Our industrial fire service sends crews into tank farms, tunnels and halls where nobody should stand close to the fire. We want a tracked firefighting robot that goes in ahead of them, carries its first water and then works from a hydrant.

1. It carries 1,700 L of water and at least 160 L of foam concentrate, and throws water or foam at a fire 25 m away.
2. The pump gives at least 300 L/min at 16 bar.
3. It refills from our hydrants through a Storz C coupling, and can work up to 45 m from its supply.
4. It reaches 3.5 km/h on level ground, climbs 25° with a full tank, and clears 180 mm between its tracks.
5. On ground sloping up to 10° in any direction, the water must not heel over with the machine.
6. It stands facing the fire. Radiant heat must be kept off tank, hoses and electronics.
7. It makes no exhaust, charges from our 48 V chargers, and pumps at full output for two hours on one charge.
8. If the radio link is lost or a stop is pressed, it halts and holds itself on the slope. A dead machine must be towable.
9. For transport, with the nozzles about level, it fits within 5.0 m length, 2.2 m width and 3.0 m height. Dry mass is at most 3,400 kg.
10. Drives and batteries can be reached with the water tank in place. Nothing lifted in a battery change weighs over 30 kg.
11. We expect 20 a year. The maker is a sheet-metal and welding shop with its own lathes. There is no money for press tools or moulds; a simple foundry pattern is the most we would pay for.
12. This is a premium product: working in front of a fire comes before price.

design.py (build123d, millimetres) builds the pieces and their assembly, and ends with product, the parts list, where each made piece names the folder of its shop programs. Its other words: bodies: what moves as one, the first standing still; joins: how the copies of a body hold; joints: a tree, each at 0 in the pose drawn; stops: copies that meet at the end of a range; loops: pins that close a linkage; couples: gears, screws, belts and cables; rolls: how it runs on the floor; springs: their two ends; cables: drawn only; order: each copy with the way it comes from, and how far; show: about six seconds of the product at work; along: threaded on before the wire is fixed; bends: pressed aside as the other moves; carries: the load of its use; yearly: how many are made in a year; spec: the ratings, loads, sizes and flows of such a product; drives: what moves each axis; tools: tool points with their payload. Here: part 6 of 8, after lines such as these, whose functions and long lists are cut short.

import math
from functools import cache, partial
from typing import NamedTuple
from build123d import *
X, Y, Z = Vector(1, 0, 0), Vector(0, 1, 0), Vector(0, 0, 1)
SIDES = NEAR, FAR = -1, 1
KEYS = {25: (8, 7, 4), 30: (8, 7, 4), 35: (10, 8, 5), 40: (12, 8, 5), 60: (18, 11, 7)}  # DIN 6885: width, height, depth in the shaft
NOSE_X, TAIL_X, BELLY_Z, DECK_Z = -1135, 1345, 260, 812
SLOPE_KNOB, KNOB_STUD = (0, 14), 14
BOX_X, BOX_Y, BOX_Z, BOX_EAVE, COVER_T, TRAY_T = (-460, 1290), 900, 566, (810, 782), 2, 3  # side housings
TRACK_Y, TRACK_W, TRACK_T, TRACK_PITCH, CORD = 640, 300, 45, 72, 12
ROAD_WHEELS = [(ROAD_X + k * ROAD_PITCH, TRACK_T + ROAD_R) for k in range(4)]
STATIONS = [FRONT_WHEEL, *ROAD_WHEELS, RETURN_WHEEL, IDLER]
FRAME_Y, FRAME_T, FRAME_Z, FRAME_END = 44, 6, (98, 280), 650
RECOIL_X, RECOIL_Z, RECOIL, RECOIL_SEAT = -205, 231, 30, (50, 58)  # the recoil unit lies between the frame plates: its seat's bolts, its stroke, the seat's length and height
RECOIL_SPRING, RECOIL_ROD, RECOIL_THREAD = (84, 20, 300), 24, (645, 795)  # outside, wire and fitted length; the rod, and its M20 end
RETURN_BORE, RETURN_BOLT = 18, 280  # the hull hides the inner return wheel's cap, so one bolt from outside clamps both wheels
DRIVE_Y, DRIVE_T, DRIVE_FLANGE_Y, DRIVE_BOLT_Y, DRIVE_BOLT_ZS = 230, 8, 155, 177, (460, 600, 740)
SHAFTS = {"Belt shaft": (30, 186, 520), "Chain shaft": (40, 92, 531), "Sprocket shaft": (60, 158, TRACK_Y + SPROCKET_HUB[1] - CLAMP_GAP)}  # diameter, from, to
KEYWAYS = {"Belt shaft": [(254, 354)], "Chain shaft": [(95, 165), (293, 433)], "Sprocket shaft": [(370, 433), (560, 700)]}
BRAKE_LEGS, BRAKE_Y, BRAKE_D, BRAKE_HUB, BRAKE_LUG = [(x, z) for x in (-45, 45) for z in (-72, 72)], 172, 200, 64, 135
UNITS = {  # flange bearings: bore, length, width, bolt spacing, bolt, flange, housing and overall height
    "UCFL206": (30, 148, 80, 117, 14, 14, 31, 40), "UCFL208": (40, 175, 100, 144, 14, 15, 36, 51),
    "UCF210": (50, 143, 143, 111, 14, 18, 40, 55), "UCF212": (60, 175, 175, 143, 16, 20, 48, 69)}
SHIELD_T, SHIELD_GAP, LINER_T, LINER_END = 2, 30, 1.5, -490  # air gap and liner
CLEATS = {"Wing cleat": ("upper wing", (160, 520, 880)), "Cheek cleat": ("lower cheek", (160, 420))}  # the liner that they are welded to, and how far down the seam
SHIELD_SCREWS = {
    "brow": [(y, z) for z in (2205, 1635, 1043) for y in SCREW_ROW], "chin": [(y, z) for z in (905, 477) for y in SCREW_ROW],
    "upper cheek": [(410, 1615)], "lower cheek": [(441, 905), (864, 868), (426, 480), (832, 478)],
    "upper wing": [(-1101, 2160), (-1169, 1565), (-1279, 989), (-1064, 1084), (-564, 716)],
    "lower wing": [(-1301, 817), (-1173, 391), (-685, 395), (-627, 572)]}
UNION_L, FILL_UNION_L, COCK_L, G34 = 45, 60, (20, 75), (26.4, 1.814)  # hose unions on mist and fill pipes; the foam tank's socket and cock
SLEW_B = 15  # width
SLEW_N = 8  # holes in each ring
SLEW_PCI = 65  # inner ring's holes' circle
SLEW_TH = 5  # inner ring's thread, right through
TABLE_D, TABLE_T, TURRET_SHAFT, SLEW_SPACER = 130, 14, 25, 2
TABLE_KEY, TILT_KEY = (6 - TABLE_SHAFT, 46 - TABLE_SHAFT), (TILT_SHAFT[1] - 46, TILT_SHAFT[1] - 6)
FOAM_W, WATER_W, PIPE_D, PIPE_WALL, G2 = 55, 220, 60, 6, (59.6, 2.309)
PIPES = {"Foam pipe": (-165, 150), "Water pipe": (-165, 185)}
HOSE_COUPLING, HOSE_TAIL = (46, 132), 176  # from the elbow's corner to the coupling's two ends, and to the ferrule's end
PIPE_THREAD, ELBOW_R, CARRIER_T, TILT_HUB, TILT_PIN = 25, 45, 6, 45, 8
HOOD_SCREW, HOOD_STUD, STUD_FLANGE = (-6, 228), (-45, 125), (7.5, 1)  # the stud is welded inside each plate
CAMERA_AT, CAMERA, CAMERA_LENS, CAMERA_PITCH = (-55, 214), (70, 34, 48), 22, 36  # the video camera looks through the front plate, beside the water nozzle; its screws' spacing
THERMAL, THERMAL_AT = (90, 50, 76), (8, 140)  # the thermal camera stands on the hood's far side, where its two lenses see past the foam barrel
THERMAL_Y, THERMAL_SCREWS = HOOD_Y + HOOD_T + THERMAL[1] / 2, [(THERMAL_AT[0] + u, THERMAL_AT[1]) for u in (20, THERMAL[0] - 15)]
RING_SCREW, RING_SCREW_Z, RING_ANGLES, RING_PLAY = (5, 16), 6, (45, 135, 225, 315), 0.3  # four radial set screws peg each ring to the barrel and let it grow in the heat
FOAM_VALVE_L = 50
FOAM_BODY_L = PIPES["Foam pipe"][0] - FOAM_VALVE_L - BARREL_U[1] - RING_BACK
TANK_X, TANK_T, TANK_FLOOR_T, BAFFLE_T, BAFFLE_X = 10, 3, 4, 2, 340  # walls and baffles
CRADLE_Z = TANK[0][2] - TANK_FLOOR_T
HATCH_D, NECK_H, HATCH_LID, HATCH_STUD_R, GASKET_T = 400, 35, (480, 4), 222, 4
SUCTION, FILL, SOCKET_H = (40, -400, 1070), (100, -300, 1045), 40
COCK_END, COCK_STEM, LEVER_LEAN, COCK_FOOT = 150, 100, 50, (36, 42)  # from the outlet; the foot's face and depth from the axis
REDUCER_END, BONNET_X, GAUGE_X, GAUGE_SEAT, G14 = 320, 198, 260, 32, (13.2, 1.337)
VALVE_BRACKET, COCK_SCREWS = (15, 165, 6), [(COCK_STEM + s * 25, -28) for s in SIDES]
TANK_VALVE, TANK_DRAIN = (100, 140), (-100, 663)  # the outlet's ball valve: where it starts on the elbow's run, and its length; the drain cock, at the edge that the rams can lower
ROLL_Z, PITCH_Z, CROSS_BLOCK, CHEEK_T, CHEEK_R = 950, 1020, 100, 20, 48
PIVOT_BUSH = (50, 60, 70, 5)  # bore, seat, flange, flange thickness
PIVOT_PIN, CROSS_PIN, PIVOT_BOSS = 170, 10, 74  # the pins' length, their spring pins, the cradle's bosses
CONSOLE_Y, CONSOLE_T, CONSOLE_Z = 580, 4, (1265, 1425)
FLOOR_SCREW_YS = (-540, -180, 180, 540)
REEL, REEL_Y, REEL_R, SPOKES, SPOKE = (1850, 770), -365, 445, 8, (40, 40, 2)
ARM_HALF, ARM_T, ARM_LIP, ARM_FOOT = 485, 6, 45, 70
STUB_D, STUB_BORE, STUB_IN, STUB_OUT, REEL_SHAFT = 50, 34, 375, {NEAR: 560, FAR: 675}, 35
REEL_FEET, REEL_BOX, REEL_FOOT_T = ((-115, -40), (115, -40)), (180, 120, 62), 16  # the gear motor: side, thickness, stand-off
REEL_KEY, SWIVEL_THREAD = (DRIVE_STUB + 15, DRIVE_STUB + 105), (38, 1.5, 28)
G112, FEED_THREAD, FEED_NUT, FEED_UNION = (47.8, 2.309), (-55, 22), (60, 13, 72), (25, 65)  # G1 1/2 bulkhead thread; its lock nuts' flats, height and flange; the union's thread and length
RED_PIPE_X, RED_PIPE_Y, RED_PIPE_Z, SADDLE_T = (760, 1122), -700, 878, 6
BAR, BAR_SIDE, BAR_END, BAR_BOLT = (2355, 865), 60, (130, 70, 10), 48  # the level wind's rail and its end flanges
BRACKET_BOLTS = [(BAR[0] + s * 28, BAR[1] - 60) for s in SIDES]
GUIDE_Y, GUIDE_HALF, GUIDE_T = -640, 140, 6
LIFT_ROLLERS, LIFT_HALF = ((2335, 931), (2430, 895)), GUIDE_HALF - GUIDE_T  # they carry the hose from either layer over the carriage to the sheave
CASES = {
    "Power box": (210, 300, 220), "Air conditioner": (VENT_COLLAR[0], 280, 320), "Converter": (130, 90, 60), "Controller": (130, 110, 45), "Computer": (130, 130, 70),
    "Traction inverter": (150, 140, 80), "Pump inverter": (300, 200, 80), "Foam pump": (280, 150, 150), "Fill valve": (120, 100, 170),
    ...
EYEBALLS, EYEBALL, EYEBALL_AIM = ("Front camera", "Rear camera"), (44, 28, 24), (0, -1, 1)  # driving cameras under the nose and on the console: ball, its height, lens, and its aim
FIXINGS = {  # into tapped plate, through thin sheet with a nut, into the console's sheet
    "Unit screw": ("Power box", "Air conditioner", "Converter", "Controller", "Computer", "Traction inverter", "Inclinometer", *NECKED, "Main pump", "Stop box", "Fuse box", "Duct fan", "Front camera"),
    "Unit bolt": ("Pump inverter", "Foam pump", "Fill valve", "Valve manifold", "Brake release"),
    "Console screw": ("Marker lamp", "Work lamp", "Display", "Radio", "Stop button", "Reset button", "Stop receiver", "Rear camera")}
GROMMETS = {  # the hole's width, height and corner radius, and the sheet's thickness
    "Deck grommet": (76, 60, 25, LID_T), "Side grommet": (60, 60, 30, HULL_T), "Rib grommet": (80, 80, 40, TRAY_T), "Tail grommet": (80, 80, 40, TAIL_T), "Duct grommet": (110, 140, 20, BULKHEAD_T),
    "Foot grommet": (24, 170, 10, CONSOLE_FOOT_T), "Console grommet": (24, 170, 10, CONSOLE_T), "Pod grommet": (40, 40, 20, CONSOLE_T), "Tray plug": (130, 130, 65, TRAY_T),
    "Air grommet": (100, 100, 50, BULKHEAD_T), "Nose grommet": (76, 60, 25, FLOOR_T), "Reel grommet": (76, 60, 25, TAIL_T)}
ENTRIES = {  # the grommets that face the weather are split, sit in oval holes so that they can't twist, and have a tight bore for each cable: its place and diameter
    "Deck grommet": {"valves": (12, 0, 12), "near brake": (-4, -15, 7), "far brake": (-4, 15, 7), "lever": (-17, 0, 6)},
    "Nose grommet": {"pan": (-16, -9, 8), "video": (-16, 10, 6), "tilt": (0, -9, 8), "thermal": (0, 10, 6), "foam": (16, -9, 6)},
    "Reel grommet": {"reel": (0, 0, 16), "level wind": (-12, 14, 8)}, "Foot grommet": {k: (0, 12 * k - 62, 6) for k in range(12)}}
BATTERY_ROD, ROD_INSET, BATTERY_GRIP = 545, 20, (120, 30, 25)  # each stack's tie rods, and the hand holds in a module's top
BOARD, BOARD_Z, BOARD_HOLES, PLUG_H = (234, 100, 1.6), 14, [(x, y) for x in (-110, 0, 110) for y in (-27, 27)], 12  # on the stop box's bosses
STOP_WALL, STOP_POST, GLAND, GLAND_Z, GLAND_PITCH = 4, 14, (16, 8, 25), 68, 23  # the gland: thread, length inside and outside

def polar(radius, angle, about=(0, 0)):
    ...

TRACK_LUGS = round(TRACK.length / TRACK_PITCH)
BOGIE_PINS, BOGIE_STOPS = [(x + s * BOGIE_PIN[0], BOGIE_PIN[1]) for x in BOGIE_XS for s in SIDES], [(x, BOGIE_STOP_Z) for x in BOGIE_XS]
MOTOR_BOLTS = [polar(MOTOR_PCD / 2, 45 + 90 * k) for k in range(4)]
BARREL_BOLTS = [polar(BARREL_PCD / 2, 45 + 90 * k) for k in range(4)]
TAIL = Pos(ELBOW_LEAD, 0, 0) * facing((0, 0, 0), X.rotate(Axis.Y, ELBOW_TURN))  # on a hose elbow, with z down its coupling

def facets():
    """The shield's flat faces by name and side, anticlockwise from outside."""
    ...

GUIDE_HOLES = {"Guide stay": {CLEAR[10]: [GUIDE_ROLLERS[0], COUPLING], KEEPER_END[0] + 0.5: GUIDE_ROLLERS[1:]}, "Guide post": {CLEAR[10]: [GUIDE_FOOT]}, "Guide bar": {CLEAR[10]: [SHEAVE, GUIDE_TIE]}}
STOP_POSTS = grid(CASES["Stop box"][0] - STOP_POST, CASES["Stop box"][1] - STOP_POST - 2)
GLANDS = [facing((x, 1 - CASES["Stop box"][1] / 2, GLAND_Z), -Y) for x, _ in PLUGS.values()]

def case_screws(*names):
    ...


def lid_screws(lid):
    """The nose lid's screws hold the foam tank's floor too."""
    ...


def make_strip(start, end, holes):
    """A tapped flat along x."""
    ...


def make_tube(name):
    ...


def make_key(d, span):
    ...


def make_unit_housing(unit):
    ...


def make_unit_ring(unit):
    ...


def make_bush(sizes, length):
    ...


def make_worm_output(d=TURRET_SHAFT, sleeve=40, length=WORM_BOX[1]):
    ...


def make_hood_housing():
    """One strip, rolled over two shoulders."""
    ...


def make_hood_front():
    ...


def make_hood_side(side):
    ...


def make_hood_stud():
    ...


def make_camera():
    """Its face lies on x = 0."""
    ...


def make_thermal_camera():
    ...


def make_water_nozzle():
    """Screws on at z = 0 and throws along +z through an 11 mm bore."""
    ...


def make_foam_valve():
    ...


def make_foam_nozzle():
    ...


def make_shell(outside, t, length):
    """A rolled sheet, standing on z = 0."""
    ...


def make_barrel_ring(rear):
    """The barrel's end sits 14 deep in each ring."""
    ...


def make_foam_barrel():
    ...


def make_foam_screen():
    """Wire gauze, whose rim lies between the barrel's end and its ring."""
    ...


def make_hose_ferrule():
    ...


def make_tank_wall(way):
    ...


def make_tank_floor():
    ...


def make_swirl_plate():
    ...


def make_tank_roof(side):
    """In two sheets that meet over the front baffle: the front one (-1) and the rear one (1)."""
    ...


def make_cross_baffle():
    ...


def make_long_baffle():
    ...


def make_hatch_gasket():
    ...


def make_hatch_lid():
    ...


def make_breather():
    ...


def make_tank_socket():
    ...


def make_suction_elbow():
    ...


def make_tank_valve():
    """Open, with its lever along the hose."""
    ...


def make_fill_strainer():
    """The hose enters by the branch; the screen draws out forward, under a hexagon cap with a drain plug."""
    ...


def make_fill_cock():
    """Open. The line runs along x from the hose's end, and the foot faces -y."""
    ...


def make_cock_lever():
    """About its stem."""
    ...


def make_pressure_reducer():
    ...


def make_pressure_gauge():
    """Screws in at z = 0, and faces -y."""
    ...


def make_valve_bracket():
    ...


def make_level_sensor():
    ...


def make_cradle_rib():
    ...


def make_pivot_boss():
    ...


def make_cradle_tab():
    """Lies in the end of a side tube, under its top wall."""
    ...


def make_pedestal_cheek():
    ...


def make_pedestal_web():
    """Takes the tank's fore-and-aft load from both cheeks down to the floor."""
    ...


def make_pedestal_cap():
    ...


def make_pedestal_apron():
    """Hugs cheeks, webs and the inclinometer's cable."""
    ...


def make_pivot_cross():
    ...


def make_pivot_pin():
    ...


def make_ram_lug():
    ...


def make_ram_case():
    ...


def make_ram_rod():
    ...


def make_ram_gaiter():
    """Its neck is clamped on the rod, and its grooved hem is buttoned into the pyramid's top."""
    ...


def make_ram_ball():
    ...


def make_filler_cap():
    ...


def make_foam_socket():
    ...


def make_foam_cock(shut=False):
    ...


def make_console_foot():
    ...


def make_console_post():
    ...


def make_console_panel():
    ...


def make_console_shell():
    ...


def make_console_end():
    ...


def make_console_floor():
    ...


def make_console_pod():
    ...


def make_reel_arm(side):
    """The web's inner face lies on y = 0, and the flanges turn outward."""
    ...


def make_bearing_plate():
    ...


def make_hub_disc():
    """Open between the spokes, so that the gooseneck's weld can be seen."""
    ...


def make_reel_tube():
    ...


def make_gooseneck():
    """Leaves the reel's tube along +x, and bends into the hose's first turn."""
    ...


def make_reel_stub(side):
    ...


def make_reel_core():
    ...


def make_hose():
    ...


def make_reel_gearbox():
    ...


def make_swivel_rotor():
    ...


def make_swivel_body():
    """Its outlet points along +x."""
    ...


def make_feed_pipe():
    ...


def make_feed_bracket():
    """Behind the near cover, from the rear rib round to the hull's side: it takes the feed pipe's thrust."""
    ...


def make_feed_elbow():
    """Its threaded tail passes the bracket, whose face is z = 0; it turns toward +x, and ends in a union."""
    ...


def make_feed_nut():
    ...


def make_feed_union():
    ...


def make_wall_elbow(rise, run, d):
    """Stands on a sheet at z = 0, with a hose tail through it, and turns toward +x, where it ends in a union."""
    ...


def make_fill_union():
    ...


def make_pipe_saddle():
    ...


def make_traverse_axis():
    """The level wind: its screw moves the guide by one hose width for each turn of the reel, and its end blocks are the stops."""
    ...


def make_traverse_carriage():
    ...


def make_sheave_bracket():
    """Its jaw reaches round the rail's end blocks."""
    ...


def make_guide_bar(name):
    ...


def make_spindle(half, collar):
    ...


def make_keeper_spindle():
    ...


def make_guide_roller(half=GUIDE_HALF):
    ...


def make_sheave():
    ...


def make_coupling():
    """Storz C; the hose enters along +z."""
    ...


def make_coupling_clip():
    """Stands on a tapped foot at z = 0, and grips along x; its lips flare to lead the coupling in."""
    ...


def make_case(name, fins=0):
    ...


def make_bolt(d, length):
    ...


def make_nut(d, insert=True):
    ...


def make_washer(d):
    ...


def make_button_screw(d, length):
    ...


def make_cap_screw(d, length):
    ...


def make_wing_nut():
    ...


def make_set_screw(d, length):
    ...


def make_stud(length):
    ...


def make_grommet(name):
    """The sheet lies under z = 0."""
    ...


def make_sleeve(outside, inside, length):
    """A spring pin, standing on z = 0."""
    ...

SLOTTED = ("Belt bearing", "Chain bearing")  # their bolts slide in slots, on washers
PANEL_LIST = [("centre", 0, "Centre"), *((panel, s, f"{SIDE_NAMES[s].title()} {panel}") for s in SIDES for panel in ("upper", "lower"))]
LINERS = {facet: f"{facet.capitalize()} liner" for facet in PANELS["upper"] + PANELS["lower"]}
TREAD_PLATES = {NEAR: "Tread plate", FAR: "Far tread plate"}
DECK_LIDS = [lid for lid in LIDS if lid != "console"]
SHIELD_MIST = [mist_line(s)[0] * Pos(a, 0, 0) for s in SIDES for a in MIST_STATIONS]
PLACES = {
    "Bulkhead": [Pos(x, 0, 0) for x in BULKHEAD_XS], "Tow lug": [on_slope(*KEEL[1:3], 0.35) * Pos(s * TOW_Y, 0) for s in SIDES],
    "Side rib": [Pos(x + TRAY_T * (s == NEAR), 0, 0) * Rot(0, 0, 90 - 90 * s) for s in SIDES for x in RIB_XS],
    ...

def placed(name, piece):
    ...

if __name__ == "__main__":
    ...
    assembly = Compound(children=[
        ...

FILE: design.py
        *placed("Hose ferrule", make_hose_ferrule()),  # Hose ferrule
        *placed("Hood housing", make_hood_housing()),  # Hood housing
        *placed("Hood front", make_hood_front()),  # Hood front
        *placed("Hood side", make_hood_side(NEAR)),  # Hood side
        *placed("Far hood side", make_hood_side(FAR)),  # Far hood side
        *placed("Hood screw", make_button_screw(6, 16)),  # Hood screw
        *placed("Hood stud", make_hood_stud()),  # Hood stud
        *placed("Hood nut", make_nut(6)),  # Hood nut
        *placed("Thermal camera", make_thermal_camera()),  # Thermal camera
        *placed("Video camera", make_camera()),  # Video camera
        *placed("Camera screw", make_button_screw(6, 12)),  # Camera screw
        *placed("Lens screw", make_cap_screw(4, 8)),  # Lens screw
        *placed("Water nozzle", make_water_nozzle()),  # Water nozzle
        *placed("Foam valve", make_foam_valve()),  # Foam valve
        *placed("Foam nozzle", make_foam_nozzle()),  # Foam nozzle
        *placed("Barrel flange", make_barrel_ring(rear=True)),  # Barrel flange
        *placed("Barrel screw", make_cap_screw(6, 20)),  # Barrel screw
        *placed("Foam barrel", make_foam_barrel()),  # Foam barrel
        *placed("Foam screen", make_foam_screen()),  # Foam screen
        *placed("Barrel ring", make_barrel_ring(rear=False)),  # Barrel ring
        *placed("Ring screw", make_set_screw(*RING_SCREW)),  # Ring screw
        *placed("Pedestal cheek", make_pedestal_cheek()),  # Pedestal cheek
        *placed("Pedestal web", make_pedestal_web()),  # Pedestal web
        *placed("Pedestal cap", make_pedestal_cap()),  # Pedestal cap
        *placed("Pedestal apron", make_pedestal_apron()),  # Pedestal apron
        *placed("Pivot bush", make_bush(PIVOT_BUSH, CHEEK_T)),  # Pivot bush
        *placed("Pivot cross", make_pivot_cross()),  # Pivot cross
        *placed("Pivot pin", make_pivot_pin()),  # Pivot pin
        *placed("Cross pin", make_sleeve(CROSS_PIN, 6, CROSS_BLOCK)),  # Cross pin
        *placed("Ram beam", make_tube("Ram beam")),  # Ram beam
        *placed("Ram lug", make_ram_lug()),  # Ram lug
        *placed("Ram case", make_ram_case()),  # Ram case
        *placed("Ram rod", make_ram_rod()),  # Ram rod
        *placed("Ram gaiter", make_ram_gaiter()),  # Ram gaiter
        *placed("Ram ball", make_ram_ball()),  # Ram ball
        *placed("Ram bolt", make_bolt(16, 90)),  # Ram bolt
        *placed("Ram nut", make_nut(16)),  # Ram nut
        *placed("Cradle rib", make_cradle_rib()),  # Cradle rib
        *placed("Pivot boss", make_pivot_boss()),  # Pivot boss
        *placed("Cradle tie", make_tube("Cradle tie")),  # Cradle tie
        *placed("Cradle side", make_tube("Cradle side")),  # Cradle side
        *placed("Cradle end", make_tube("Cradle end")),  # Cradle end
        *placed("Cradle arm", make_tube("Cradle arm")),  # Cradle arm
        *placed("Cradle tab", make_cradle_tab()),  # Cradle tab
        *placed("Inclinometer", make_case("Inclinometer")),  # Inclinometer
        *placed("Tank floor", make_tank_floor()),  # Tank floor
        *placed("Tank side", make_tank_wall(-Y)),  # Tank side
        *placed("Tank front", make_tank_wall(-X)),  # Tank front
        *placed("Tank rear", make_tank_wall(X)),  # Tank rear
        *placed("Tank roof", make_tank_roof(1)),  # Tank roof
        *placed("Roof strip", make_tank_roof(-1)),  # Roof strip
        *placed("Cross baffle", make_cross_baffle()),  # Cross baffle
        *placed("Long baffle", make_long_baffle()),  # Long baffle
        *placed("Tank stud", make_stud(35)),  # Tank stud
        *placed("Tank washer", make_washer(12)),  # Tank washer
        *placed("Tank nut", make_nut(12)),  # Tank nut
        *placed("Tank socket", make_tank_socket()),  # Tank socket
        *placed("Suction elbow", make_suction_elbow()),  # Suction elbow
        *placed("Tank valve", make_tank_valve()),  # Tank valve
        *placed("Swirl plate", make_swirl_plate()),  # Swirl plate
        *placed("Drain socket", make_foam_socket()),  # Drain socket
        *placed("Drain cock", make_foam_cock(shut=True)),  # Drain cock
        *placed("Fill strainer", make_fill_strainer()),  # Fill strainer
        *placed("Valve bracket", make_valve_bracket()),  # Valve bracket
        *placed("Fill cock", make_fill_cock()),  # Fill cock
        *placed("Cock lever", make_cock_lever()),  # Cock lever
        *placed("Cock screw", make_button_screw(8, 16)),  # Cock screw
        *placed("Pressure reducer", make_pressure_reducer()),  # Pressure reducer
        *placed("Pressure gauge", make_pressure_gauge()),  # Pressure gauge
        *placed("Level sensor", make_level_sensor()),  # Level sensor
        *placed("Hatch neck", make_shell(HATCH_D + 2 * TANK_T, TANK_T, NECK_H)),  # Hatch neck
        *placed("Hatch gasket", make_hatch_gasket()),  # Hatch gasket
        *placed("Hatch lid", make_hatch_lid()),  # Hatch lid
        *placed("Hatch stud", make_stud(65)),  # Hatch stud
        *placed("Wing nut", make_wing_nut()),  # Wing nut
        *placed("Breather", make_breather()),  # Breather
        *placed("Hatch filler", make_filler_cap()),  # Hatch filler
        *placed("Console foot", make_console_foot()),  # Console foot
        *placed("Foot screw", make_button_screw(8, 16)),  # Foot screw
        *placed("Console post", make_console_post()),  # Console post
        *placed("Console panel", make_console_panel()),  # Console panel
        *placed("Console shell", make_console_shell()),  # Console shell
        *placed("Console end", make_console_end()),  # Console end
        *placed("Console floor", make_console_floor()),  # Console floor
        *placed("Console strip", make_strip(-CONSOLE_Y, CONSOLE_Y, FLOOR_SCREW_YS)),  # Console strip
        *placed("Floor screw", make_button_screw(6, 10)),  # Floor screw
        *placed("Clip screw", make_button_screw(6, 10)),  # Clip screw
        *placed("Console pod", make_console_pod()),  # Console pod
        *placed("Marker lamp", make_case("Marker lamp")),  # Marker lamp
        *placed("Work lamp", make_case("Work lamp")),  # Work lamp
        *placed("Display", make_case("Display")),  # Display
        *placed("Radio", make_case("Radio")),  # Radio
        *placed("Stop button", make_case("Stop button")),  # Stop button
        *placed("Reset button", make_case("Reset button")),  # Reset button
        *placed("Stop receiver", make_case("Stop receiver")),  # Stop receiver
        *placed("Rear camera", make_case("Rear camera")),  # Rear camera

        *placed("Front camera", make_case("Front camera")),  # Front camera
        *placed("Console screw", make_cap_screw(4, 8)),  # Console screw
        *placed("Foot grommet", make_grommet("Foot grommet")),  # Foot grommet
        *placed("Console grommet", make_grommet("Console grommet")),  # Console grommet
        *placed("Pod grommet", make_grommet("Pod grommet")),  # Pod grommet
        *placed("Near reel arm", make_reel_arm(NEAR)),  # Near reel arm
        *placed("Far reel arm", make_reel_arm(FAR)),  # Far reel arm
        *placed("Arm bolt", make_bolt(12, 30)),  # Arm bolt
        *placed("Arm nut", make_nut(12)),  # Arm nut
        *placed("Reel bearing housing", make_unit_housing("UCF210")),  # Reel bearing housing
        *placed("Reel bearing ring", make_unit_ring("UCF210")),  # Reel bearing ring
        *placed("Reel bearing bolt", make_bolt(14, 45)),  # Reel bearing bolt
        *placed("Reel bearing nut", make_nut(14)),  # Reel bearing nut
        *placed("Bearing plate", make_bearing_plate()),  # Bearing plate
        *placed("Plate bolt", make_bolt(8, 25)),  # Plate bolt
        *placed("Plate nut", make_nut(8)),  # Plate nut
        *placed("Reel core", make_reel_core()),  # Reel core
        *placed("Reel tube", make_reel_tube()),  # Reel tube
        *placed("Gooseneck", make_gooseneck()),  # Gooseneck
        *placed("Hub disc", make_hub_disc()),  # Hub disc
        *placed("Spoke", make_tube("Spoke")),  # Spoke
        *placed("Reel rim", make_tube("Reel rim")),  # Reel rim
        *placed("Water stub", make_reel_stub(NEAR)),  # Water stub
        *placed("Drive stub", make_reel_stub(FAR)),  # Drive stub
        *placed("Hose", make_hose()),  # Hose
        *placed("Reel key", make_key(REEL_SHAFT, REEL_KEY)),  # Reel key
        *placed("Reel motor", make_reel_gearbox()),  # Reel motor
        *placed("Reel output", make_worm_output(REEL_SHAFT, 55, REEL_BOX[1])),  # Reel output
        *placed("Reel motor bolt", make_bolt(10, 100)),  # Reel motor bolt
        *placed("Reel motor nut", make_nut(10)),  # Reel motor nut
        *placed("Swivel rotor", make_swivel_rotor()),  # Swivel rotor
        *placed("Swivel body", make_swivel_body()),  # Swivel body
        *placed("Feed pipe", make_feed_pipe()),  # Feed pipe
        *placed("Feed elbow", make_feed_elbow()),  # Feed elbow
        *placed("Feed bracket", make_feed_bracket()),  # Feed bracket
        *placed("Feed nut", make_feed_nut()),  # Feed nut
        *placed("Feed union", make_feed_union()),  # Feed union
        *placed("Fill elbow", make_wall_elbow(RED_PIPE_Z - DECK_Z - COVER_T, 150, PIPE_D)),  # Fill elbow
        *placed("Fill pipe", make_tube("Fill pipe")),  # Fill pipe
        *placed("Fill union", make_fill_union()),  # Fill union
        *placed("Pipe saddle", make_pipe_saddle()),  # Pipe saddle
        *placed("Traverse axis", make_traverse_axis()),  # Traverse axis
        *placed("Traverse carriage", make_traverse_carriage()),  # Traverse carriage
        *placed("Bracket bolt", make_bolt(10, 25)),  # Bracket bolt
        *placed("Bar bolt", make_bolt(10, 16)),  # Bar bolt
        *placed("Sheave bracket", make_sheave_bracket()),  # Sheave bracket
        *placed("Guide stay", make_guide_bar("Guide stay")),  # Guide stay
        *placed("Guide post", make_guide_bar("Guide post")),  # Guide post
        *placed("Guide bar", make_guide_bar("Guide bar")),  # Guide bar
        *placed("Guide rung", make_tube("Guide rung")),  # Guide rung
        *placed("Sheave", make_sheave()),  # Sheave
        *placed("Sheave spindle", make_spindle(GUIDE_HALF, 40.5)),  # Sheave spindle
        *placed("Guide roller", make_guide_roller()),  # Guide roller
        *placed("Roller spindle", make_spindle(GUIDE_HALF + GUIDE_T, GUIDE_HALF + 0.5)),  # Roller spindle
        *placed("Keeper roller", make_guide_roller()),  # Keeper roller
        *placed("Keeper spindle", make_keeper_spindle()),  # Keeper spindle
        *placed("Lift roller", make_guide_roller(LIFT_HALF)),  # Lift roller
        *placed("Lift spindle", make_spindle(GUIDE_HALF, LIFT_HALF + 0.5)),  # Lift spindle
        *placed("Coupling clip", make_coupling_clip()),  # Coupling clip
        *placed("Hose coupling", make_coupling()),  # Hose coupling
        *placed("Guide bolt", make_bolt(10, 45)),  # Guide bolt
        *placed("Guide nut", make_nut(10)),  # Guide nut
    ])


# The product

def copies(*names):
    return [f"{name}-{k + 1}" for name in names for k in range(len(PLACES.get(name, [0])))]


def half(side, *names):
    """The copies on one side, of pieces that are listed near side first."""
    return [c for name in names for k, c in enumerate(copies(name)) if (2 * k >= len(copies(name))) == (side == FAR)]


def place_of(copy):
    name, _, k = copy.rpartition("-")
    return PLACES.get(name, [Location()])[int(k) - 1]


def listed(what):
    return copies(what) if isinstance(what, str) else what


def join(kind, first, *others):
    """Shares the copies of the first out among those of each other, in order."""
    a = listed(first)
    return [[a[k * len(a) // n], b[k * len(b) // n], kind] for b in map(listed, others) for n in [max(len(a), len(b))] for k in range(n)]


def put(what, way=None, travel=300, **words):
    """Steps that bring copies in from a way, or each along its own z."""
    moves = {}
    for copy in listed(what):
        line = Plane(place_of(copy)).z_dir if way is None else way
        moves.setdefault(tuple(round(v, 6) + 0.0 for v in line), []).append(copy)
    return [{"put": names, "from": list(line), "travel": travel, **words} for line, names in moves.items()]


def bring(what, *legs):
    """A step along a path of several moves, from the copies' place outward."""
    return [{"put": listed(what), "path": [list(leg) for leg in legs]}]


def put_each(what, way=None, travel=300):
    return [step for copy in listed(what) for step in put([copy], way, travel)]


def unit(name, body, way, travel=300):
    """A group that is built aside and then brought in, in one move or along a path of several."""
    move = {"path": [list(leg) for leg in way]} if isinstance(way, list) else {"from": list(way), "travel": travel}
    return [{"group": name, "steps": body}, {"put": ["@" + name], **move}]


def wound(what):
    return [{"put": [copy], "in_place": "wound"} for copy in listed(what)]


def hinge(name, on, at, axis, limits=None, kind="hinge", **words):
    return {"name": name, "type": kind, "on": on, "moves": words.pop("moves", name), "at": list(at), "axis": list(axis), **({"range": list(limits)} if limits else {}), **words}


def made(material, finish, *names, **words):
    return {name: {"folder": name.lower().replace(" ", "_"), "material": material, "finish": finish, **words} for name in names}


def bought(name, description, material=None, finish=None, grams=None, **words):
    return {name: {"bought": description, **({"material": material, "finish": finish} if material else {}), **({"grams": grams} if grams else {}), **words}}


def standard(size, *names, finish="zinc steel"):
    return {name: {"bought": size, "finish": finish} for name in names}


def thread(d, pitch, start, end, male=False):
    return {"male": male, "d": d, "pitch": pitch, "from": list(start), "to": list(end)}


def cable(d, finish, *corners):
    """A cable or hose along straight runs with round corners; a corner is a point on the hull, or (body, point)."""
    bodies, points = zip(*[(c[0], Vector(c[1])) if isinstance(c, tuple) and isinstance(c[0], str) else ("hull", Vector(c)) for c in corners])
    ways, last = [(q - p).normalized() for p, q in zip(points, points[1:])], len(points) - 2
    through = [[bodies[0], list(points[0]), list(ways[0])]]
    for k in range(1, last + 1):
        room = [(points[i + 1] - points[i]).length * (0.98 if i in (0, last) else 0.49) for i in (k - 1, k)]
        reach = min(*room, max(4.5 * d * math.tan(math.radians(ways[k - 1].get_angle(ways[k]) / 2)), 2 * d))
        through += [[bodies[k], list(points[k] - ways[k - 1] * reach), list(ways[k - 1])], [bodies[k], list(points[k] + ways[k] * reach), list(ways[k])]]
    return {"d": d, "finish": finish, "through": through + [[bodies[-1], list(points[-1]), list(ways[-1])]]}


RED, BLACK, GREY, BRIGHT = "#d62812 paint", "#151515 paint", "#6e6e6a paint", "stainless steel"
S235, S355, STAINLESS, ALUMINIUM, CRMO = "mild steel S235", "structural steel S355", "stainless steel 304", "aluminium 6061-T6", "alloy steel 42CrMo4"
BOGIE_ARMS = [f"bogie arm {k + 1}" for k in range(len(ROAD_WHEELS))]
CARRIERS = [None, *BOGIE_ARMS, None, "fork"]  # what carries each wheel, if not the frame
WHEEL_NAMES = ["front wheel", *(f"road wheel {k + 1}" for k in range(len(ROAD_WHEELS))), "return wheel", "idler"]
TRACTION = "sealed permanent-magnet synchronous motor 48 V 5 kW, 24 N m at 2000 rpm, field weakened to 3400 rpm, 45 N m peak, with rotor sensor"
BRAKE = "self-energising drum brake 200 mm, 800 N m, taper bush 40, spring applied, released by 24 V 40 W or by a pull cable"
RAM = "sealed electric linear actuator 24 V 450 W, 15 kN, 10 mm/s, stroke 160, self-locking, with position sensor, ball eyes and gaiter"
WORM = "sealed gear motor 24 V 120 W 3000 rpm, self-locking 10:1 worm ahead of a size 25 strain wave gear 100:1, 110 N m, 180 N m peak, hollow shaft 25, with absolute encoder"
REEL_DRIVE = "sealed helical-bevel gear motor 48 V 1.5 kW 3000 rpm, 75:1, 320 N m, hollow shaft 35, with driver, brake, turn counter, and a 400 N m slip clutch with hand release"
LEVEL_WIND = "sealed linear axis with screw drive, stroke 640, 800 N, 45 mm/s, with 24 V 80 W motor and encoder"
RECOIL_UNIT = "track recoil unit, stroke 30, preload 24.5 kN: compression spring 545 N/mm, wire 20, outer 84, 11 active coils, ground ends, free length 345, on a rod with an M20 end"
SWIVEL_COUPLING = "swivelling quick coupling G2, PN25, with hose tail and swaged ferrule"
BALL_VALVE = "ball valve G1 1/2, PN25, with lever, mounting foot and swaged DN40 hose end"
SLEWING = "bolted crossed roller bearing 55 x 120 x 15, static 29.5 kN"
KEEPER = "conveyor roller 50 x 280 with spring-loaded spindle, which lifts out by hand"
MODULE = "stackable lithium iron phosphate battery module 51.2 V 61 Ah, IP67, with blind-mate plugs, fuse, management, protection and thermistors"


def station(side, k):
    """Copies at one wheel station, by kind, from -y to +y."""
    kinds = {"housing": ["Wheel housing"], "axle": ["Wheel axle", "Return axle"], "outer rings": ["Wheel bearing outer ring"], "inner rings": ["Wheel bearing inner ring"],
             "wheels": ["Front wheel", "Road wheel", "Idler wheel"], "caps": ["Hub cap", "Return cap"], "washers": ["Hub washer", "Return washer"], "bolts": ["Hub bolt", "Return bolt"]}
    here = {copy: at.Y for names in kinds.values() for copy in copies(*names) for at in [place_of(copy).position] if at.Y * side > 0 and math.dist((at.X, at.Z), STATIONS[k]) < 1}
    return {kind: sorted((copy for copy in copies(*names) if copy in here), key=here.get) for kind, names in kinds.items()}


def carried(side, carrier, kind):
    """Copies of one kind at the station on a bogie arm or the fork, or at those on the frame."""
    return [copy for k, name in enumerate(CARRIERS) if name == carrier for copy in station(side, k)[kind]]


def bogie(side, k, *names):
    """The copies at the pin of one bogie arm, from -y to +y."""
    return [copy for copy in half(side, *names) if abs(place_of(copy).position.X - BOGIE_PINS[k][0]) < 1]


def unit_screws(name):
    kind = next(kind for kind, names in FIXINGS.items() if name in names)
    every = [other for other in FIXINGS[kind] for _ in case_screws(other)]
    return [copy for copy, other in zip(copies(kind), every) if other == name]


def fit(*names):
    order = []
    for name in names:
        screws = unit_screws(name)
        order += put(name, travel=150) + put(screws, travel=CASES[name][2] + 30) + put([copy.replace("bolt", "nut") for copy in screws if "bolt" in copy], travel=15)
    return order


def screws_of(lid):
    every = [name for name in DECK_LIDS for _ in lid_screws(name)]
    return [copy for copy, name in zip(copies("Lid screw"), every) if name == lid]


def screw_down(lid):
    return put(screws_of(lid), travel=30)


def reach_in(lid):
    """A lid's screws come in from the side, between the shield and the tank's fittings."""
    return [step for screw in screws_of(lid) for at in [place_of(screw).position] for step in bring([screw], Z * 130, X * (-300 - at.X), Y * math.copysign(600, at.Y))]


def spacers_on(facet):
    """By side, the near one first."""
    every = [(name, side) for name, side in facets() for _ in SHIELD_SCREWS[name]]
    return [copy for (name, _), copy in sorted(zip(every, copies("Shield spacer"))) if name == facet]


def bearing(name, k):
    """Housing and ring, bolts and nuts of one flange bearing."""
    count = len(copies(name + " bolt")) // len(copies(name + " ring"))
    return [f"{name} housing-{k + 1}", f"{name} ring-{k + 1}"], *(copies(f"{name} {part}")[count * k:count * (k + 1)] for part in ("bolt", "nut"))


def fit_bearing(name, k):
    parts, bolts, nuts = bearing(name, k)
    washers = [bolt.replace("bolt", "washer") for bolt in bolts if name in SLOTTED]
    return put(parts, travel=80) + put(washers, travel=20) + put(bolts, travel=60) + put(nuts, travel=40)


def fit_jacks(k):
    """The two lugs on one wall, and their screws with the lock nuts run on."""
    lugs, bolts, nuts = (copies(name)[2 * k:2 * k + 2] for name in ("Jack lug", "Tension bolt", "Tension nut"))
    screws = [step for bolt, nut in zip(bolts, nuts) for way in [Plane(place_of(bolt)).z_dir] for step in unit(bolt.lower(), put([bolt]) + put([nut], -way, 30), way, 25)]
    return put(lugs, Plane(place_of(lugs[0])).y_dir, 40) + screws


STATION_LIST = [(s, k) for s in SIDES for k in range(len(STATIONS))]
HULL_SIDES, TRAYS = copies("Near hull side", "Far hull side"), copies("Near side tray", "Far side tray")
TANK_WALLS, TANK_NOZZLES = copies("Tank side", "Tank rear", "Tank front"), copies("Mist nozzle")[len(SHIELD_MIST):]
SPROCKET_CAPS = {s: [copies(name)[-2:][s == FAR] for name in ("Hub cap", "Hub washer", "Hub bolt")] for s in SIDES}

PIECES = {
    **made(S235, RED, "Near hull side", "Far hull side", "Cover strip", "Console strip", "Nose lid", "Drive lid", "Battery lid", "Middle lid", "Rear lid", "Pyramid", "Pyramid front", "Slope cover",
           "Port cover", "Near side tray", "Far side tray",
           "Side rib", "Near side cover", "Far side cover", "Ram beam", "Track beam", "Near drive plate", "Far drive plate", "Pump shelf", "Pipe saddle", "Feed bracket",
           *(f"{name} shield" for *_, name in PANEL_LIST), "Centre liner", *LINERS.values(), *CLEATS, "Near mast bracket", "Far mast bracket", "Nut strip", "Mast post", "Mast rung", "Mast beam",
           "Mast link", "Mast strut", "Mast stay", "Hood side", "Far hood side", "Valve bracket", "Console foot", "Console post", "Console panel", "Console shell",
           "Console end", "Console floor", "Console pod", "Near reel arm", "Far reel arm", "Sheave bracket"),
    **made(S355, RED, "Frame plate", "Frame spacer", "End cap", "Tow lug", "Turret shelf", "Turntable", "Yoke cheek", "Cradle rib", "Pedestal cheek", "Pedestal web", "Pedestal cap", "Ram lug", "Jack lug",
           "Hull floor", "Bulkhead", "Tail plate", "Tail stay", "Bearing cover", "Cross member", "Cradle side", "Cradle end", "Cradle arm", "Cradle tie", "Cradle tab", "Pivot boss"),
    **made(S355, GREY, "Fork cheek", "Fork bridge"),
    **made(S355, BLACK, "Sprocket hub", "Pivot cross", "Bogie arm", "Bogie boss", "Wheel housing"), **made("ductile iron", BLACK, "Front wheel", "Road wheel", "Idler wheel"),
    **made("wear steel 450 HB", BLACK, "Sprocket plate"), **made("steel C45", "blackened steel", "Bogie stop"), **made(CRMO, "blackened steel", "Wheel axle", "Return axle", *SHAFTS, "Pivot pin", "Bogie pin", "Fork guide"),
    **made(STAINLESS, RED, "Tank floor", "Tank roof", "Roof strip", "Tank side", "Tank front", "Tank rear", "Hatch neck", "Fill pipe", "Hood housing", "Hood front", "Foam tank floor", "Foam tank shell", "Foam tank back", "Foam tank end"),
    **made(STAINLESS, BRIGHT, "Cross baffle", "Long baffle", "Swirl plate", "Hatch lid", "Mist pipe", "Drive shim", "Slew spacer", "Tilt shaft", "Tilt hub", "Carrier cheek", "Foam barrel",
           "Reel tube", "Spoke", "Reel rim", "Reel core", "Hub disc", "Water stub", "Drive stub", "Bearing plate", "Feed pipe", *GUIDE_HOLES, "Guide rung"),
    **{name: made(STAINLESS, BRIGHT, name, threads=[thread(*G2, (0, 0, start), (0, 0, start + PIPE_THREAD), True)])[name] for name, (start, _) in PIPES.items()},
    **made(ALUMINIUM, "aluminium", "Hub cap", "Return cap"), **made(ALUMINIUM, "black anodised aluminium", "Barrel flange", "Barrel ring"), **made("aluminium 5052-H32", "aluminium", *TREAD_PLATES.values()),
    **made("rubber EPDM", "black rubber", "Port gasket", "Hatch gasket", "Vent gasket", "Deck gasket", "Slope gasket", "Pedestal apron"), **made("FR4", "green", "Stop board"),
    # Screws that have no nylon-insert nut are set with threadlocker.
    **standard("CLINCH M6", "Slope nut"), **standard("GLAND M16", "Cable gland", finish="black plastic"), **standard("ISO4026 M5x16", "Ring screw", finish=BRIGHT),
    **standard("ISO7380 M6x10", "Floor screw", "Clip screw", "Liner screw", finish=BRIGHT), **standard("ISO7380 M6x12", "Slope screw", "Cover screw", "Tread screw", "Camera screw", "Mist screw", finish=BRIGHT),
    **standard("ISO7380 M6x16", "Port screw", "Hood screw", "Foam tank screw", finish=BRIGHT), **standard("ISO7380 M8x16", "Lid screw", "Shield screw", "Foot screw", "Cock screw", finish=BRIGHT),
    **standard("ISO4762 M4x8", "Board screw", "Console screw", "Lens screw"), **standard("ISO4762 M5x20", "Slew screw"), **standard("ISO4762 M5x25", "Table screw"), **standard("ISO4762 M4x12", "Stop lid screw"),
    **standard("ISO4762 M6x10", "Unit screw"), **standard("ISO4762 M6x16", "Unit bolt"), **standard("ISO4762 M6x20", "Barrel screw"), **standard("ISO4762 M6x60", "Worm screw"),
    **standard("ISO4017 M8x16", "Drive bolt", "Window bolt"), **standard("ISO4017 M10x45", "Tension bolt"), **standard("ISO4032 M10", "Tension nut"),
    **standard("ISO4017 M8x25", "Plate bolt"), **standard("ISO4017 M10x16", "Bar bolt"), **standard("ISO4017 M10x25", "Bracket bolt"), **standard("ISO4017 M10x30", "Motor bolt", "Brake bolt"), **standard("ISO4017 M10x45", "Guide bolt", finish=BRIGHT),
    **standard("ISO4017 M10x100", "Reel motor bolt"), **standard("ISO4017 M12x30", "Mast bolt", "Arm bolt"), **standard("ISO4017 M14x45", "Belt bearing bolt", "Chain bearing bolt", "Reel bearing bolt"),
    **standard("ISO4017 M16x40", "Cross bolt"), **standard("ISO4017 M16x50", "Sprocket bearing bolt"), **standard("ISO4017 M16x65", "Hub bolt"), **standard("ISO4017 M16x90", "Ram bolt", finish=BRIGHT),
    **standard("ISO4017 M20x160", "Fork bolt"), **standard("ISO4017 M20x30", "Seat bolt", finish="blackened steel"), **standard("ISO4032 M20", "Jack nut"), **standard("ISO7040 M20", "Fork nut"),
    **standard("ISO4017 M16x30", "Bogie bolt", finish="blackened steel"), **standard("ISO4017 M10x30", "Stop bolt", finish="blackened steel"),
    **bought("Bogie spring", "compression spring 268 N/mm, shot-peened 51CrV4, wire 12, outer 56, 9 active coils, ground ends, free length 181", "spring steel", BLACK, 1350),
    **bought("Bogie bush", "flanged bronze bush 30 x 38 x 25, flange 46 x 4, with graphite plugs", "phosphor bronze", "bronze"),
    **bought("Recoil seat", RECOIL_UNIT, "steel", BLACK, threads=[thread(20, 2.5, (0, s * FRAME_Y, 0), (0, s * (FRAME_Y - 28), 0)) for s in SIDES]),
    **bought("Recoil rod", RECOIL_UNIT, "steel", "zinc steel", threads=[thread(20, 2.5, *[(x - RECOIL_X, 0, 0) for x in RECOIL_THREAD], True)]), **bought("Recoil spring", RECOIL_UNIT, "spring steel", BLACK, 6400),
    **bought("Return bolt", f"hexagon bolt ISO 4014 M16 x {RETURN_BOLT}, 8.8", "steel", "zinc steel", threads=[thread(16, 2, (0, 0, 57 - RETURN_BOLT), (0, 0, -RETURN_BOLT), True)]),
    **bought("Slope knob", "mushroom knob 36 mm with M6 stud", "PA6", "black plastic", threads=[thread(6, 1, (0, 0, 0), (0, 0, -KNOB_STUD), True)]),
    **bought("Lashing eye", "forged weld-on lashing ring 62 x 14, 20 kN", "steel", "zinc steel"),
    **standard("ISO7040 M6", "Unit nut", "Foam tank nut", "Hood nut", "Knob nut"), **standard("ISO7040 M8", "Battery nut", "Plate nut"), **standard("ISO7040 M10", "Reel motor nut", "Guide nut"), **standard("ISO7040 M12", "Arm nut", "Tank nut"),
    **standard("ISO7040 M14", "Belt bearing nut", "Chain bearing nut", "Reel bearing nut"), **standard("ISO7040 M16", "Cross nut", "Sprocket bearing nut", "Ram nut"),
    **standard("DIN315 M12", "Wing nut", finish=BRIGHT), **standard("ISO7089 M12", "Tank washer", finish=BRIGHT), **standard("ISO7089 M16", "Hub washer", "Return washer"),
    **{f"{name} washer": {"bought": washer, "material": "steel", "finish": "zinc steel"} for washer, names in (
        ("hardened clamping washer DIN 6340, 10.5 x 28 x 4", ("Motor", "Brake")), ("hardened large washer ISO 7093-1, 15 x 44 x 3, 300 HV", SLOTTED)) for name in names},
    **bought("Tilt pin", "spring pin ISO 8752, 8 x 45", STAINLESS, BRIGHT), **bought("Cross pin", "spring pin ISO 8752, 10 x 100", "spring steel", "blackened steel"),
    **{name: {"bought": f"EPDM {kind} for a {width} x {height} hole, {t} mm panel", "material": "rubber", "finish": "black rubber", "flexible": True} for name, (width, height, _, t) in GROMMETS.items()
       for kind in [f"split cable entry, IP65, {len(ENTRIES[name])} bores," if name in ENTRIES else "blind grommet" if name == "Tray plug" else "grommet"]},
    **{name: {"bought": f"EPDM {section}, cut to length", "material": "rubber", "finish": "black rubber", "flexible": True} for section, names in (
        ("T gap seal, 20 mm cap, for a 6 mm gap", ("Lid seal", "Foot seal", "Pyramid seal")), ("sealing strip 6 x 3", ("Nose seal",)), ("sealing strip 7 x 8", ("Tail seal",))) for name in names},
    **bought("Hatch stud", "weld stud M12 x 65 on a 32 mm foot", STAINLESS, BRIGHT, threads=[thread(12, 1.75, (0, 0, 5), (0, 0, 65), True)]),
    **bought("Tank stud", "weld stud M12 x 35 on a 32 mm foot", STAINLESS, BRIGHT, threads=[thread(12, 1.75, (0, 0, 5), (0, 0, 35), True)]),
    **{name: {"bought": f"parallel key DIN 6885 A, {KEYS[d][0]} x {KEYS[d][1]} x {end - start}", "material": "steel C45", "finish": "steel"} for name, d, (start, end) in (
        ("Brake key", 40, KEYWAYS["Chain shaft"][0]), ("Belt key", 30, KEYWAYS["Belt shaft"][0]), ("Pinion key", 40, KEYWAYS["Chain shaft"][1]), ("Turret key", TURRET_SHAFT, TABLE_KEY),
        ("Chain wheel key", 60, KEYWAYS["Sprocket shaft"][0]), ("Sprocket key", 60, KEYWAYS["Sprocket shaft"][1]), ("Reel key", REEL_SHAFT, REEL_KEY))},
    **{f"Wheel bearing {ring} ring": {"bought": "double row ball bearing 3206-2RS, 30 x 62 x 23.8", "material": "bearing steel", "finish": "steel", "grams": grams} for ring, grams in (("inner", 100), ("outer", 190))},
    **{f"{name} {part}": {"bought": f"flanged bearing unit {size}, shaft {UNITS[size][0]}", "material": material, "finish": finish, "grams": grams * share}
       for name, size, grams in (("Belt bearing", "UCFL206", 900), ("Chain bearing", "UCFL208", 1500), ("Sprocket bearing", "UCF212", 4200), ("Reel bearing", "UCF210", 2400))
       for part, material, finish, share in (("housing", "cast iron", "#9a9a98 paint", 0.8), ("ring", "bearing steel", "steel", 0.2))},
    **bought("Track", f"rubber track {TRACK_W} x {TRACK_PITCH} x {TRACK_LUGS}, steel cords", "rubber", "#262624 rubber", 76000, flexible=True),
    **bought("Motor case", TRACTION, "aluminium", "aluminium", 10500, threads=[thread(10, 1.5, (*hole, 0), (*hole, -19)) for hole in MOTOR_BOLTS]), **bought("Motor rotor", TRACTION, "steel", "steel", 5500),
    **bought("Brake plate", BRAKE, "steel", BLACK, 6000, threads=[thread(10, 1.5, (*leg, DRIVE_Y), (*leg, DRIVE_Y - 22)) for leg in BRAKE_LEGS]), **bought("Brake drum", BRAKE, "cast iron", GREY, 6900),
    **bought("Motor pulley", "timing pulley 8M, 22 teeth, 21 mm belt, bore 30, keyway, grub screws", "steel", "blackened steel"), **bought("Second pinion", "timing pulley 8M, 25 teeth, 62 mm belt, bore 30, keyway, grub screws", "steel", "blackened steel"),
    **bought("First pulley", "timing pulley 8M, 112 teeth, 21 mm belt, taper bush 30, keyway", "cast iron", "blackened steel", 5200),
    **bought("Second pulley", "timing pulley 8M, 112 teeth, 62 mm belt, taper bush 40, keyway", "cast iron", "blackened steel", 11500),
    **bought("First belt", "polyurethane timing belt with carbon cord 8M, 21 wide, endless, 1120 long, 2.6 kN working pull", "rubber", "black rubber", flexible=True),
    **bought("Second belt", "polyurethane timing belt with carbon cord 8M, 62 wide, endless, 1120 long, 8 kN working pull", "rubber", "black rubber", flexible=True),
    **bought("Chain pinion", "sprocket 16B-2, 11 teeth, bore 40, keyway, grub screws", "steel", "steel"), **bought("Chain wheel", "sprocket 16B-2, 23 teeth, taper bush 60, keyway", "steel", "steel"),
    **bought("Chain", "roller chain 16B-2, duplex, 38 pitches, 106 kN, sintered bushes that need no oil, with connecting link", "steel", "steel", 5200),
    **bought("Battery module", MODULE, "steel", "#30343a paint", 25300), **bought("Head module", f"{MODULE}, and the stack's terminals", "steel", "#30343a paint", 26000),
    **bought("Battery rod", f"threaded rod DIN 976 M8 x {BATTERY_ROD}", "steel", "zinc steel", threads=[thread(8, 1.25, (0, 0, 0), (0, 0, BATTERY_ROD), True)]),
    **bought("Power box", "power distribution box 48 V 800 A, IP67, with main and branch fuses, precharge, and a contactor with mirror contact", "aluminium", GREY, 9000),
    **bought("Main switch", "battery master switch 48 V 800 A, IP67, lockable, panel mounted", "PA6", "red plastic", 900), **bought("Fuse box", "fuse block 24 V, IP67, with fuses of 60, 5 and 5 A", "PA6", "black plastic", 220),
    **bought("Stop box", "die-cast enclosure 250 x 140 x 84, IP67, with feet, board bosses and ten M16 entries", "aluminium", GREY,
             threads=[*(thread(4, 0.7, (*at, top), (*at, top - 10)) for places, top in ((STOP_POSTS, CASES["Stop box"][2]), (BOARD_HOLES, BOARD_Z)) for at in places),
                      *(thread(GLAND[0], 1.5, place.position, place.position + Y * STOP_WALL) for place in GLANDS)]),
    **bought("Stop lid", "enclosure lid 250 x 140 with foamed-in seal", "aluminium", GREY), **bought("Reset button", "push button station, IP67, 1 NO", "PC", "black plastic", 60),
    **bought("Brake release", "over-centre hand lever with two pull cables, which frees both brakes for towing, and an IP67 safety switch with 2 NC that it forces open as it lifts", "steel", BLACK, 1600),
    **bought("Stop receiver", "wireless emergency stop receiver 24 V, PL e, IP67, with two force-guided outputs that open on the stop or 0.5 s without signal, and a reset output", "PC", "black plastic", 350),
    **{name: {"bought": "sealed eyeball camera 1920 x 1080, 120 degrees, 24 V", "material": "aluminium", "finish": BLACK, "grams": 250} for name in EYEBALLS},
    **bought("Duct fan", "duct fan 24 V 80 W, 250 m3/h, IP67, with DN80 spigot", "PA6", "black plastic", 900),
    **bought("Air conditioner", "ducted air conditioner 48 V 450 W, 1.5 kW of cooling, with its condenser in a closed air path and a fan for 390 m3/h against 100 Pa", "steel", GREY, 14000),
    **bought("Converter", "DC converter 48 V to 24 V 1600 W, IP67", "aluminium", "aluminium", 1400),
    **bought("Controller", "vehicle controller 24 V, IP67, CAN, with bridge drivers for five motors, five valves and a fan", "aluminium", BLACK, 900), **bought("Computer", "navigation computer 24 V 60 W, IP67, fanless", "aluminium", BLACK, 1800),
    **bought("Traction inverter", "motor inverter 48 V 350 A, IP67, CAN", "aluminium", "aluminium", 3200), **bought("Pump inverter", "motor inverter 48 V 450 A, IP67, CAN, fan cooled", "aluminium", "aluminium", 6000),
    **bought("Main pump", "fire pump 340 L/min 16 bar with drain cock and 48 V 15 kW motor", "aluminium", "#2a2a2a paint", 62000), **bought("Foam pump", "metering piston pump 48 V 1200 W with driver and check valve, 3 to 34 L/min at 17 bar", STAINLESS, GREY, 12000),
    **bought("Fill valve", "motor ball valve DN40 PN25 24 V, closed by a spring without power, with check valve", STAINLESS, BRIGHT, 4500),
    **bought("Valve manifold", "manifold DN40 PN25 with three 24 V motor valves, relief valve, pressure and flow sensors", STAINLESS, BRIGHT, 16000),
    **bought("Inclinometer", "two-axis inclinometer 24 V, CAN", "aluminium", BLACK, 150), **bought("Level sensor", "level transmitter 24 V with weld boss and a probe on a 700 mm lead", STAINLESS, BRIGHT, 500),
    **bought("Marker lamp", "LED marker lamp 24 V 3 W", "PC", "#c8c8c8 plastic", 120), **bought("Work lamp", "LED work lamp 24 V 15 W", "aluminium", BLACK, 250), **bought("Display", "outdoor display 24 V, 7 inch", "PC", "black plastic", 450),
    **bought("Stop button", "emergency stop station, 40 mm head, 2 NC", "PC", "red plastic", 180), **bought("Radio", "radio link 5.8 GHz and 845 MHz, 24 V", "PC", "black plastic", 400),
    **bought("Charge socket", "charging socket 48 V 160 A with cap and interlock", "PA6", "black plastic", 350),
    **bought("Mist nozzle", "mist nozzle G1/4, 0.3 L/min, on a tee for 18 mm tube or hose", STAINLESS, BRIGHT, 140, threads=[thread(6, 1, (0, 0, 0), (0, 0, 14))]), **bought("Mist cap", "weld cap for 18 mm tube", STAINLESS, BRIGHT),
    **bought("Mist plug", "weld plug for an 18 mm tee", STAINLESS, BRIGHT), **bought("Mist union", "cutting-ring union ISO 8434-1 L18 with swaged hose end", STAINLESS, BRIGHT),
    **bought("Shield spacer", "weld standoff 16 x 30 on a 32 mm foot, with M8 internal thread", "steel", "zinc steel", threads=[thread(8, 1.25, (0, 0, SHIELD_GAP), (0, 0, SHIELD_GAP - 18))]),
    **bought("Fill union", "weld union DN50 with swaged hose end", STAINLESS, RED), **bought("Gooseneck", "hose reel gooseneck DN40 PN25, weld-on, with union and swaged hose tail", STAINLESS, BRIGHT),
    **{name: bought(name, "weld socket G3/4", STAINLESS, BRIGHT, threads=[thread(*G34, (0, 0, 0), (0, 0, COCK_L[0]))])[name] for name in ("Foam socket", "Drain socket")},
    **bought("Drain cock", "ball valve G3/4 with hose tail", STAINLESS, BRIGHT, threads=[thread(*G34, (0, 0, -14), (0, 0, 0), True)]),
    **bought("Foam cock", "ball valve G3/4 with union and swaged hose end", STAINLESS, BRIGHT, threads=[thread(*G34, (0, 0, -14), (0, 0, 0), True)]),
    **bought("Slew outer ring", SLEWING, "bearing steel", "ground steel", 631),
    **bought("Slew inner ring", SLEWING, "bearing steel", "ground steel", 369, threads=[thread(SLEW_TH, 0.8, (*at, SLEW_B), (*at, 0)) for k in range(SLEW_N) for at in [polar(SLEW_PCI / 2, 360 / SLEW_N * k)]]),
    **{f"{axis} {part}": {"bought": WORM, "material": material, "finish": finish, "grams": grams} for axis in ("Pan", "Tilt") for part, material, finish, grams in (("motor", "aluminium", BLACK, 3500), ("output", "steel", "steel", 700))},
    **bought("Tilt bush", "flanged bronze bush 25 x 32, flange 39 x 3.5, for an 8 mm wall", "phosphor bronze", "bronze"), **bought("Pivot bush", "flanged bronze bush 50 x 60 x 25, flange 70 x 5", "phosphor bronze", "bronze"),
    **bought("Video camera", "sealed video camera 1920 x 1080, 24 V", "aluminium", BLACK, 200, threads=[thread(4, 0.7, (0, 0, s * CAMERA_PITCH / 2), (10, 0, s * CAMERA_PITCH / 2)) for s in SIDES]),
    **bought("Hood stud", "weld stud ISO 13918 PT M6 x 12", "steel", "zinc steel", threads=[thread(6, 1, (0, 0, STUD_FLANGE[1]), (0, 0, 12), True)]),
    **bought("Thermal camera", "sealed dual camera, long-wave thermal 640 x 480 and visible 1920 x 1080, 24 V", "aluminium", BLACK, 550,
             threads=[thread(6, 1, (u - THERMAL_AT[0], -THERMAL[1] / 2, 0), (u - THERMAL_AT[0], 12 - THERMAL[1] / 2, 0)) for u, _ in THERMAL_SCREWS]),
    **bought("Water nozzle", "jet nozzle G2, 11 mm bore", "aluminium", BRIGHT, 2200, threads=[thread(*G2, (0, 0, -PIPE_THREAD), (0, 0, 0))]),
    **bought("Foam valve", "flow regulator G2 with 24 V motor", "aluminium", RED, 1200, threads=[thread(*G2, (0, 0, -PIPE_THREAD), (0, 0, 0)), thread(*G2, (0, 0, FOAM_VALVE_L), (0, 0, FOAM_VALVE_L + PIPE_THREAD), True)]),
    **bought("Foam nozzle", "aspirating foam nozzle G2, 340 L/min", "aluminium", BLACK, 2400,
             threads=[thread(*G2, (0, 0, 0), (0, 0, PIPE_THREAD)), *(thread(6, 1, (*hole, FOAM_BODY_L), (*hole, FOAM_BODY_L - 14)) for hole in BARREL_BOLTS)]),
    **bought("Foam screen", "wire gauze disc 186 mm, 2 mm mesh, with bound rim and centre boss", STAINLESS, BRIGHT, 130),
    **bought("Hose union", "weld union DN50 PN25", STAINLESS, BRIGHT),
    **bought("Hose elbow", "weld elbow DN50 with G2 end", STAINLESS, "#45464a paint", threads=[thread(*G2, *[(TAIL * Pos(0, 0, HOSE_COUPLING[0] + z)).position for z in (0, PIPE_THREAD)], True)]),

    **bought("Turret coupling", SWIVEL_COUPLING, "aluminium", "black anodised aluminium", threads=[thread(*G2, *[(0, 0, HOSE_COUPLING[0] + z) for z in (0, PIPE_THREAD)])]),
    **bought("Hose ferrule", SWIVEL_COUPLING, "aluminium", "aluminium"), **bought("Breather", "tank vent and overflow DN150, weld-on", STAINLESS, BRIGHT, 1600),
    **bought("Tank socket", "weld socket G2", STAINLESS, BRIGHT, threads=[thread(*G2, (0, 0, 0), (0, 0, SOCKET_H))]),
    **{name: bought(name, "weld-on filler neck DN80 with vented cap", STAINLESS, BRIGHT, 500)[name] for name in ("Filler cap", "Hatch filler")},
    **bought("Suction elbow", "union elbow G2", STAINLESS, BRIGHT, 1500,
             threads=[thread(*G2, (0, 0, 0), (0, 0, PIPE_THREAD), True), thread(*G2, *[(TANK_VALVE[0] + x, 0, SUCTION[2] - CRADLE_Z + SOCKET_H) for x in (0, PIPE_THREAD)], True)]),
    **bought("Tank valve", "full-bore ball valve G2 with DN65 hose tail", STAINLESS, BRIGHT, 2400, threads=[thread(*G2, (0, 0, 0), (0, 0, PIPE_THREAD))]),
    **bought("Fill strainer", "Y strainer DN50 with union elbow G2 and swaged DN40 hose end", STAINLESS, BRIGHT, 4200, threads=[thread(*G2, (0, 0, 0), (0, 0, PIPE_THREAD), True)]),
    **bought("Fill cock", BALL_VALVE, STAINLESS, "#55565a paint", threads=[thread(*G112, (COCK_END, 0, 0), (COCK_END - PIPE_THREAD, 0, 0)),
                                                                         *(thread(8, 1.25, (x, -COCK_FOOT[0], z), (x, 14 - COCK_FOOT[0], z)) for x, z in COCK_SCREWS)]),
    **bought("Cock lever", BALL_VALVE, "steel", RED), **bought("Pressure gauge", "pressure gauge 50 mm, 0 to 25 bar, G1/4", STAINLESS, BRIGHT, 150, threads=[thread(*G14, (0, 0, -11), (0, 0, 0), True)]),
    **bought("Pressure reducer", "pressure reducing valve G1 1/2, 16 to 3 bar, with gauge port and swaged hose end", "brass", BLACK,
             threads=[thread(*G112, (COCK_END - PIPE_THREAD, 0, 0), (COCK_END, 0, 0), True), thread(*G14, (GAUGE_X, 0, GAUGE_SEAT), (GAUGE_X, 0, GAUGE_SEAT - 12))]),
    **bought("Ram case", RAM, "aluminium", BLACK, 6500), **bought("Ram rod", RAM, "steel", "chrome", 2200), **bought("Ram gaiter", RAM, "rubber", "black rubber", 400, flexible=True), **bought("Ram ball", RAM, "bearing steel", "steel", 250),
    **bought("Hose", "semi-rigid fire hose DN50, 50 m", "rubber", "#c4261a rubber", 58000, flexible=True), **bought("Hose coupling", "fire coupling Storz C with swaged ferrule", "aluminium", "#33373c paint", 900),
    **bought("Coupling clip", "spring clip for 70 mm, on an M10 foot", "stainless spring steel", BRIGHT, flexible=True, threads=[thread(10, 1.5, (0, 0, 0), (0, 0, 22))]),
    **bought("Keeper roller", KEEPER, "aluminium", "aluminium"), **bought("Keeper spindle", KEEPER, "steel", "zinc steel"),
    **bought("Reel motor", REEL_DRIVE, "aluminium", GREY, 19000), **bought("Reel output", REEL_DRIVE, "steel", "steel", 2500),
    **bought("Traverse axis", LEVEL_WIND, "aluminium", BLACK, 8500, threads=[thread(10, 1.5, (BAR[0] + h * BAR_BOLT, y, BAR[1]), (BAR[0] + h * BAR_BOLT, y - s * BAR_END[2], BAR[1])) for s in SIDES for y in [REEL_Y + s * ARM_HALF] for h in SIDES]),
    **bought("Traverse carriage", LEVEL_WIND, "aluminium", BLACK, 3500, threads=[thread(10, 1.5, (x, GUIDE_Y + s * GUIDE_HALF, z), (x, GUIDE_Y + s * (GUIDE_HALF - 22), z)) for s in SIDES for x, z in BRACKET_BOLTS]),
    **bought("Swivel body", "hose reel swivel joint DN40, 90 degrees", STAINLESS, BRIGHT, 1500),
    **bought("Swivel rotor", "hose reel swivel joint DN40, 90 degrees", STAINLESS, BRIGHT, 300, threads=[thread(*SWIVEL_THREAD[:2], (0, 0, -SWIVEL_THREAD[2]), (0, 0, 0), True)]),
    **bought("Feed elbow", "bulkhead union elbow G1 1/2, PN25", STAINLESS, BRIGHT, threads=[thread(*G112, *[(0, 0, z) for z in FEED_THREAD], True)]),
    **bought("Feed nut", "flanged lock nut G1 1/2", STAINLESS, BRIGHT, threads=[thread(*G112, (0, 0, 0), (0, 0, FEED_NUT[1]))]),
    **bought("Feed union", "swivel nut G1 1/2 with swaged DN40 hose end, PN25", STAINLESS, BRIGHT, threads=[thread(*G112, (0, 0, 0), (0, 0, FEED_UNION[0]))]), **bought("Fill elbow", "union elbow DN50", STAINLESS, BRIGHT),
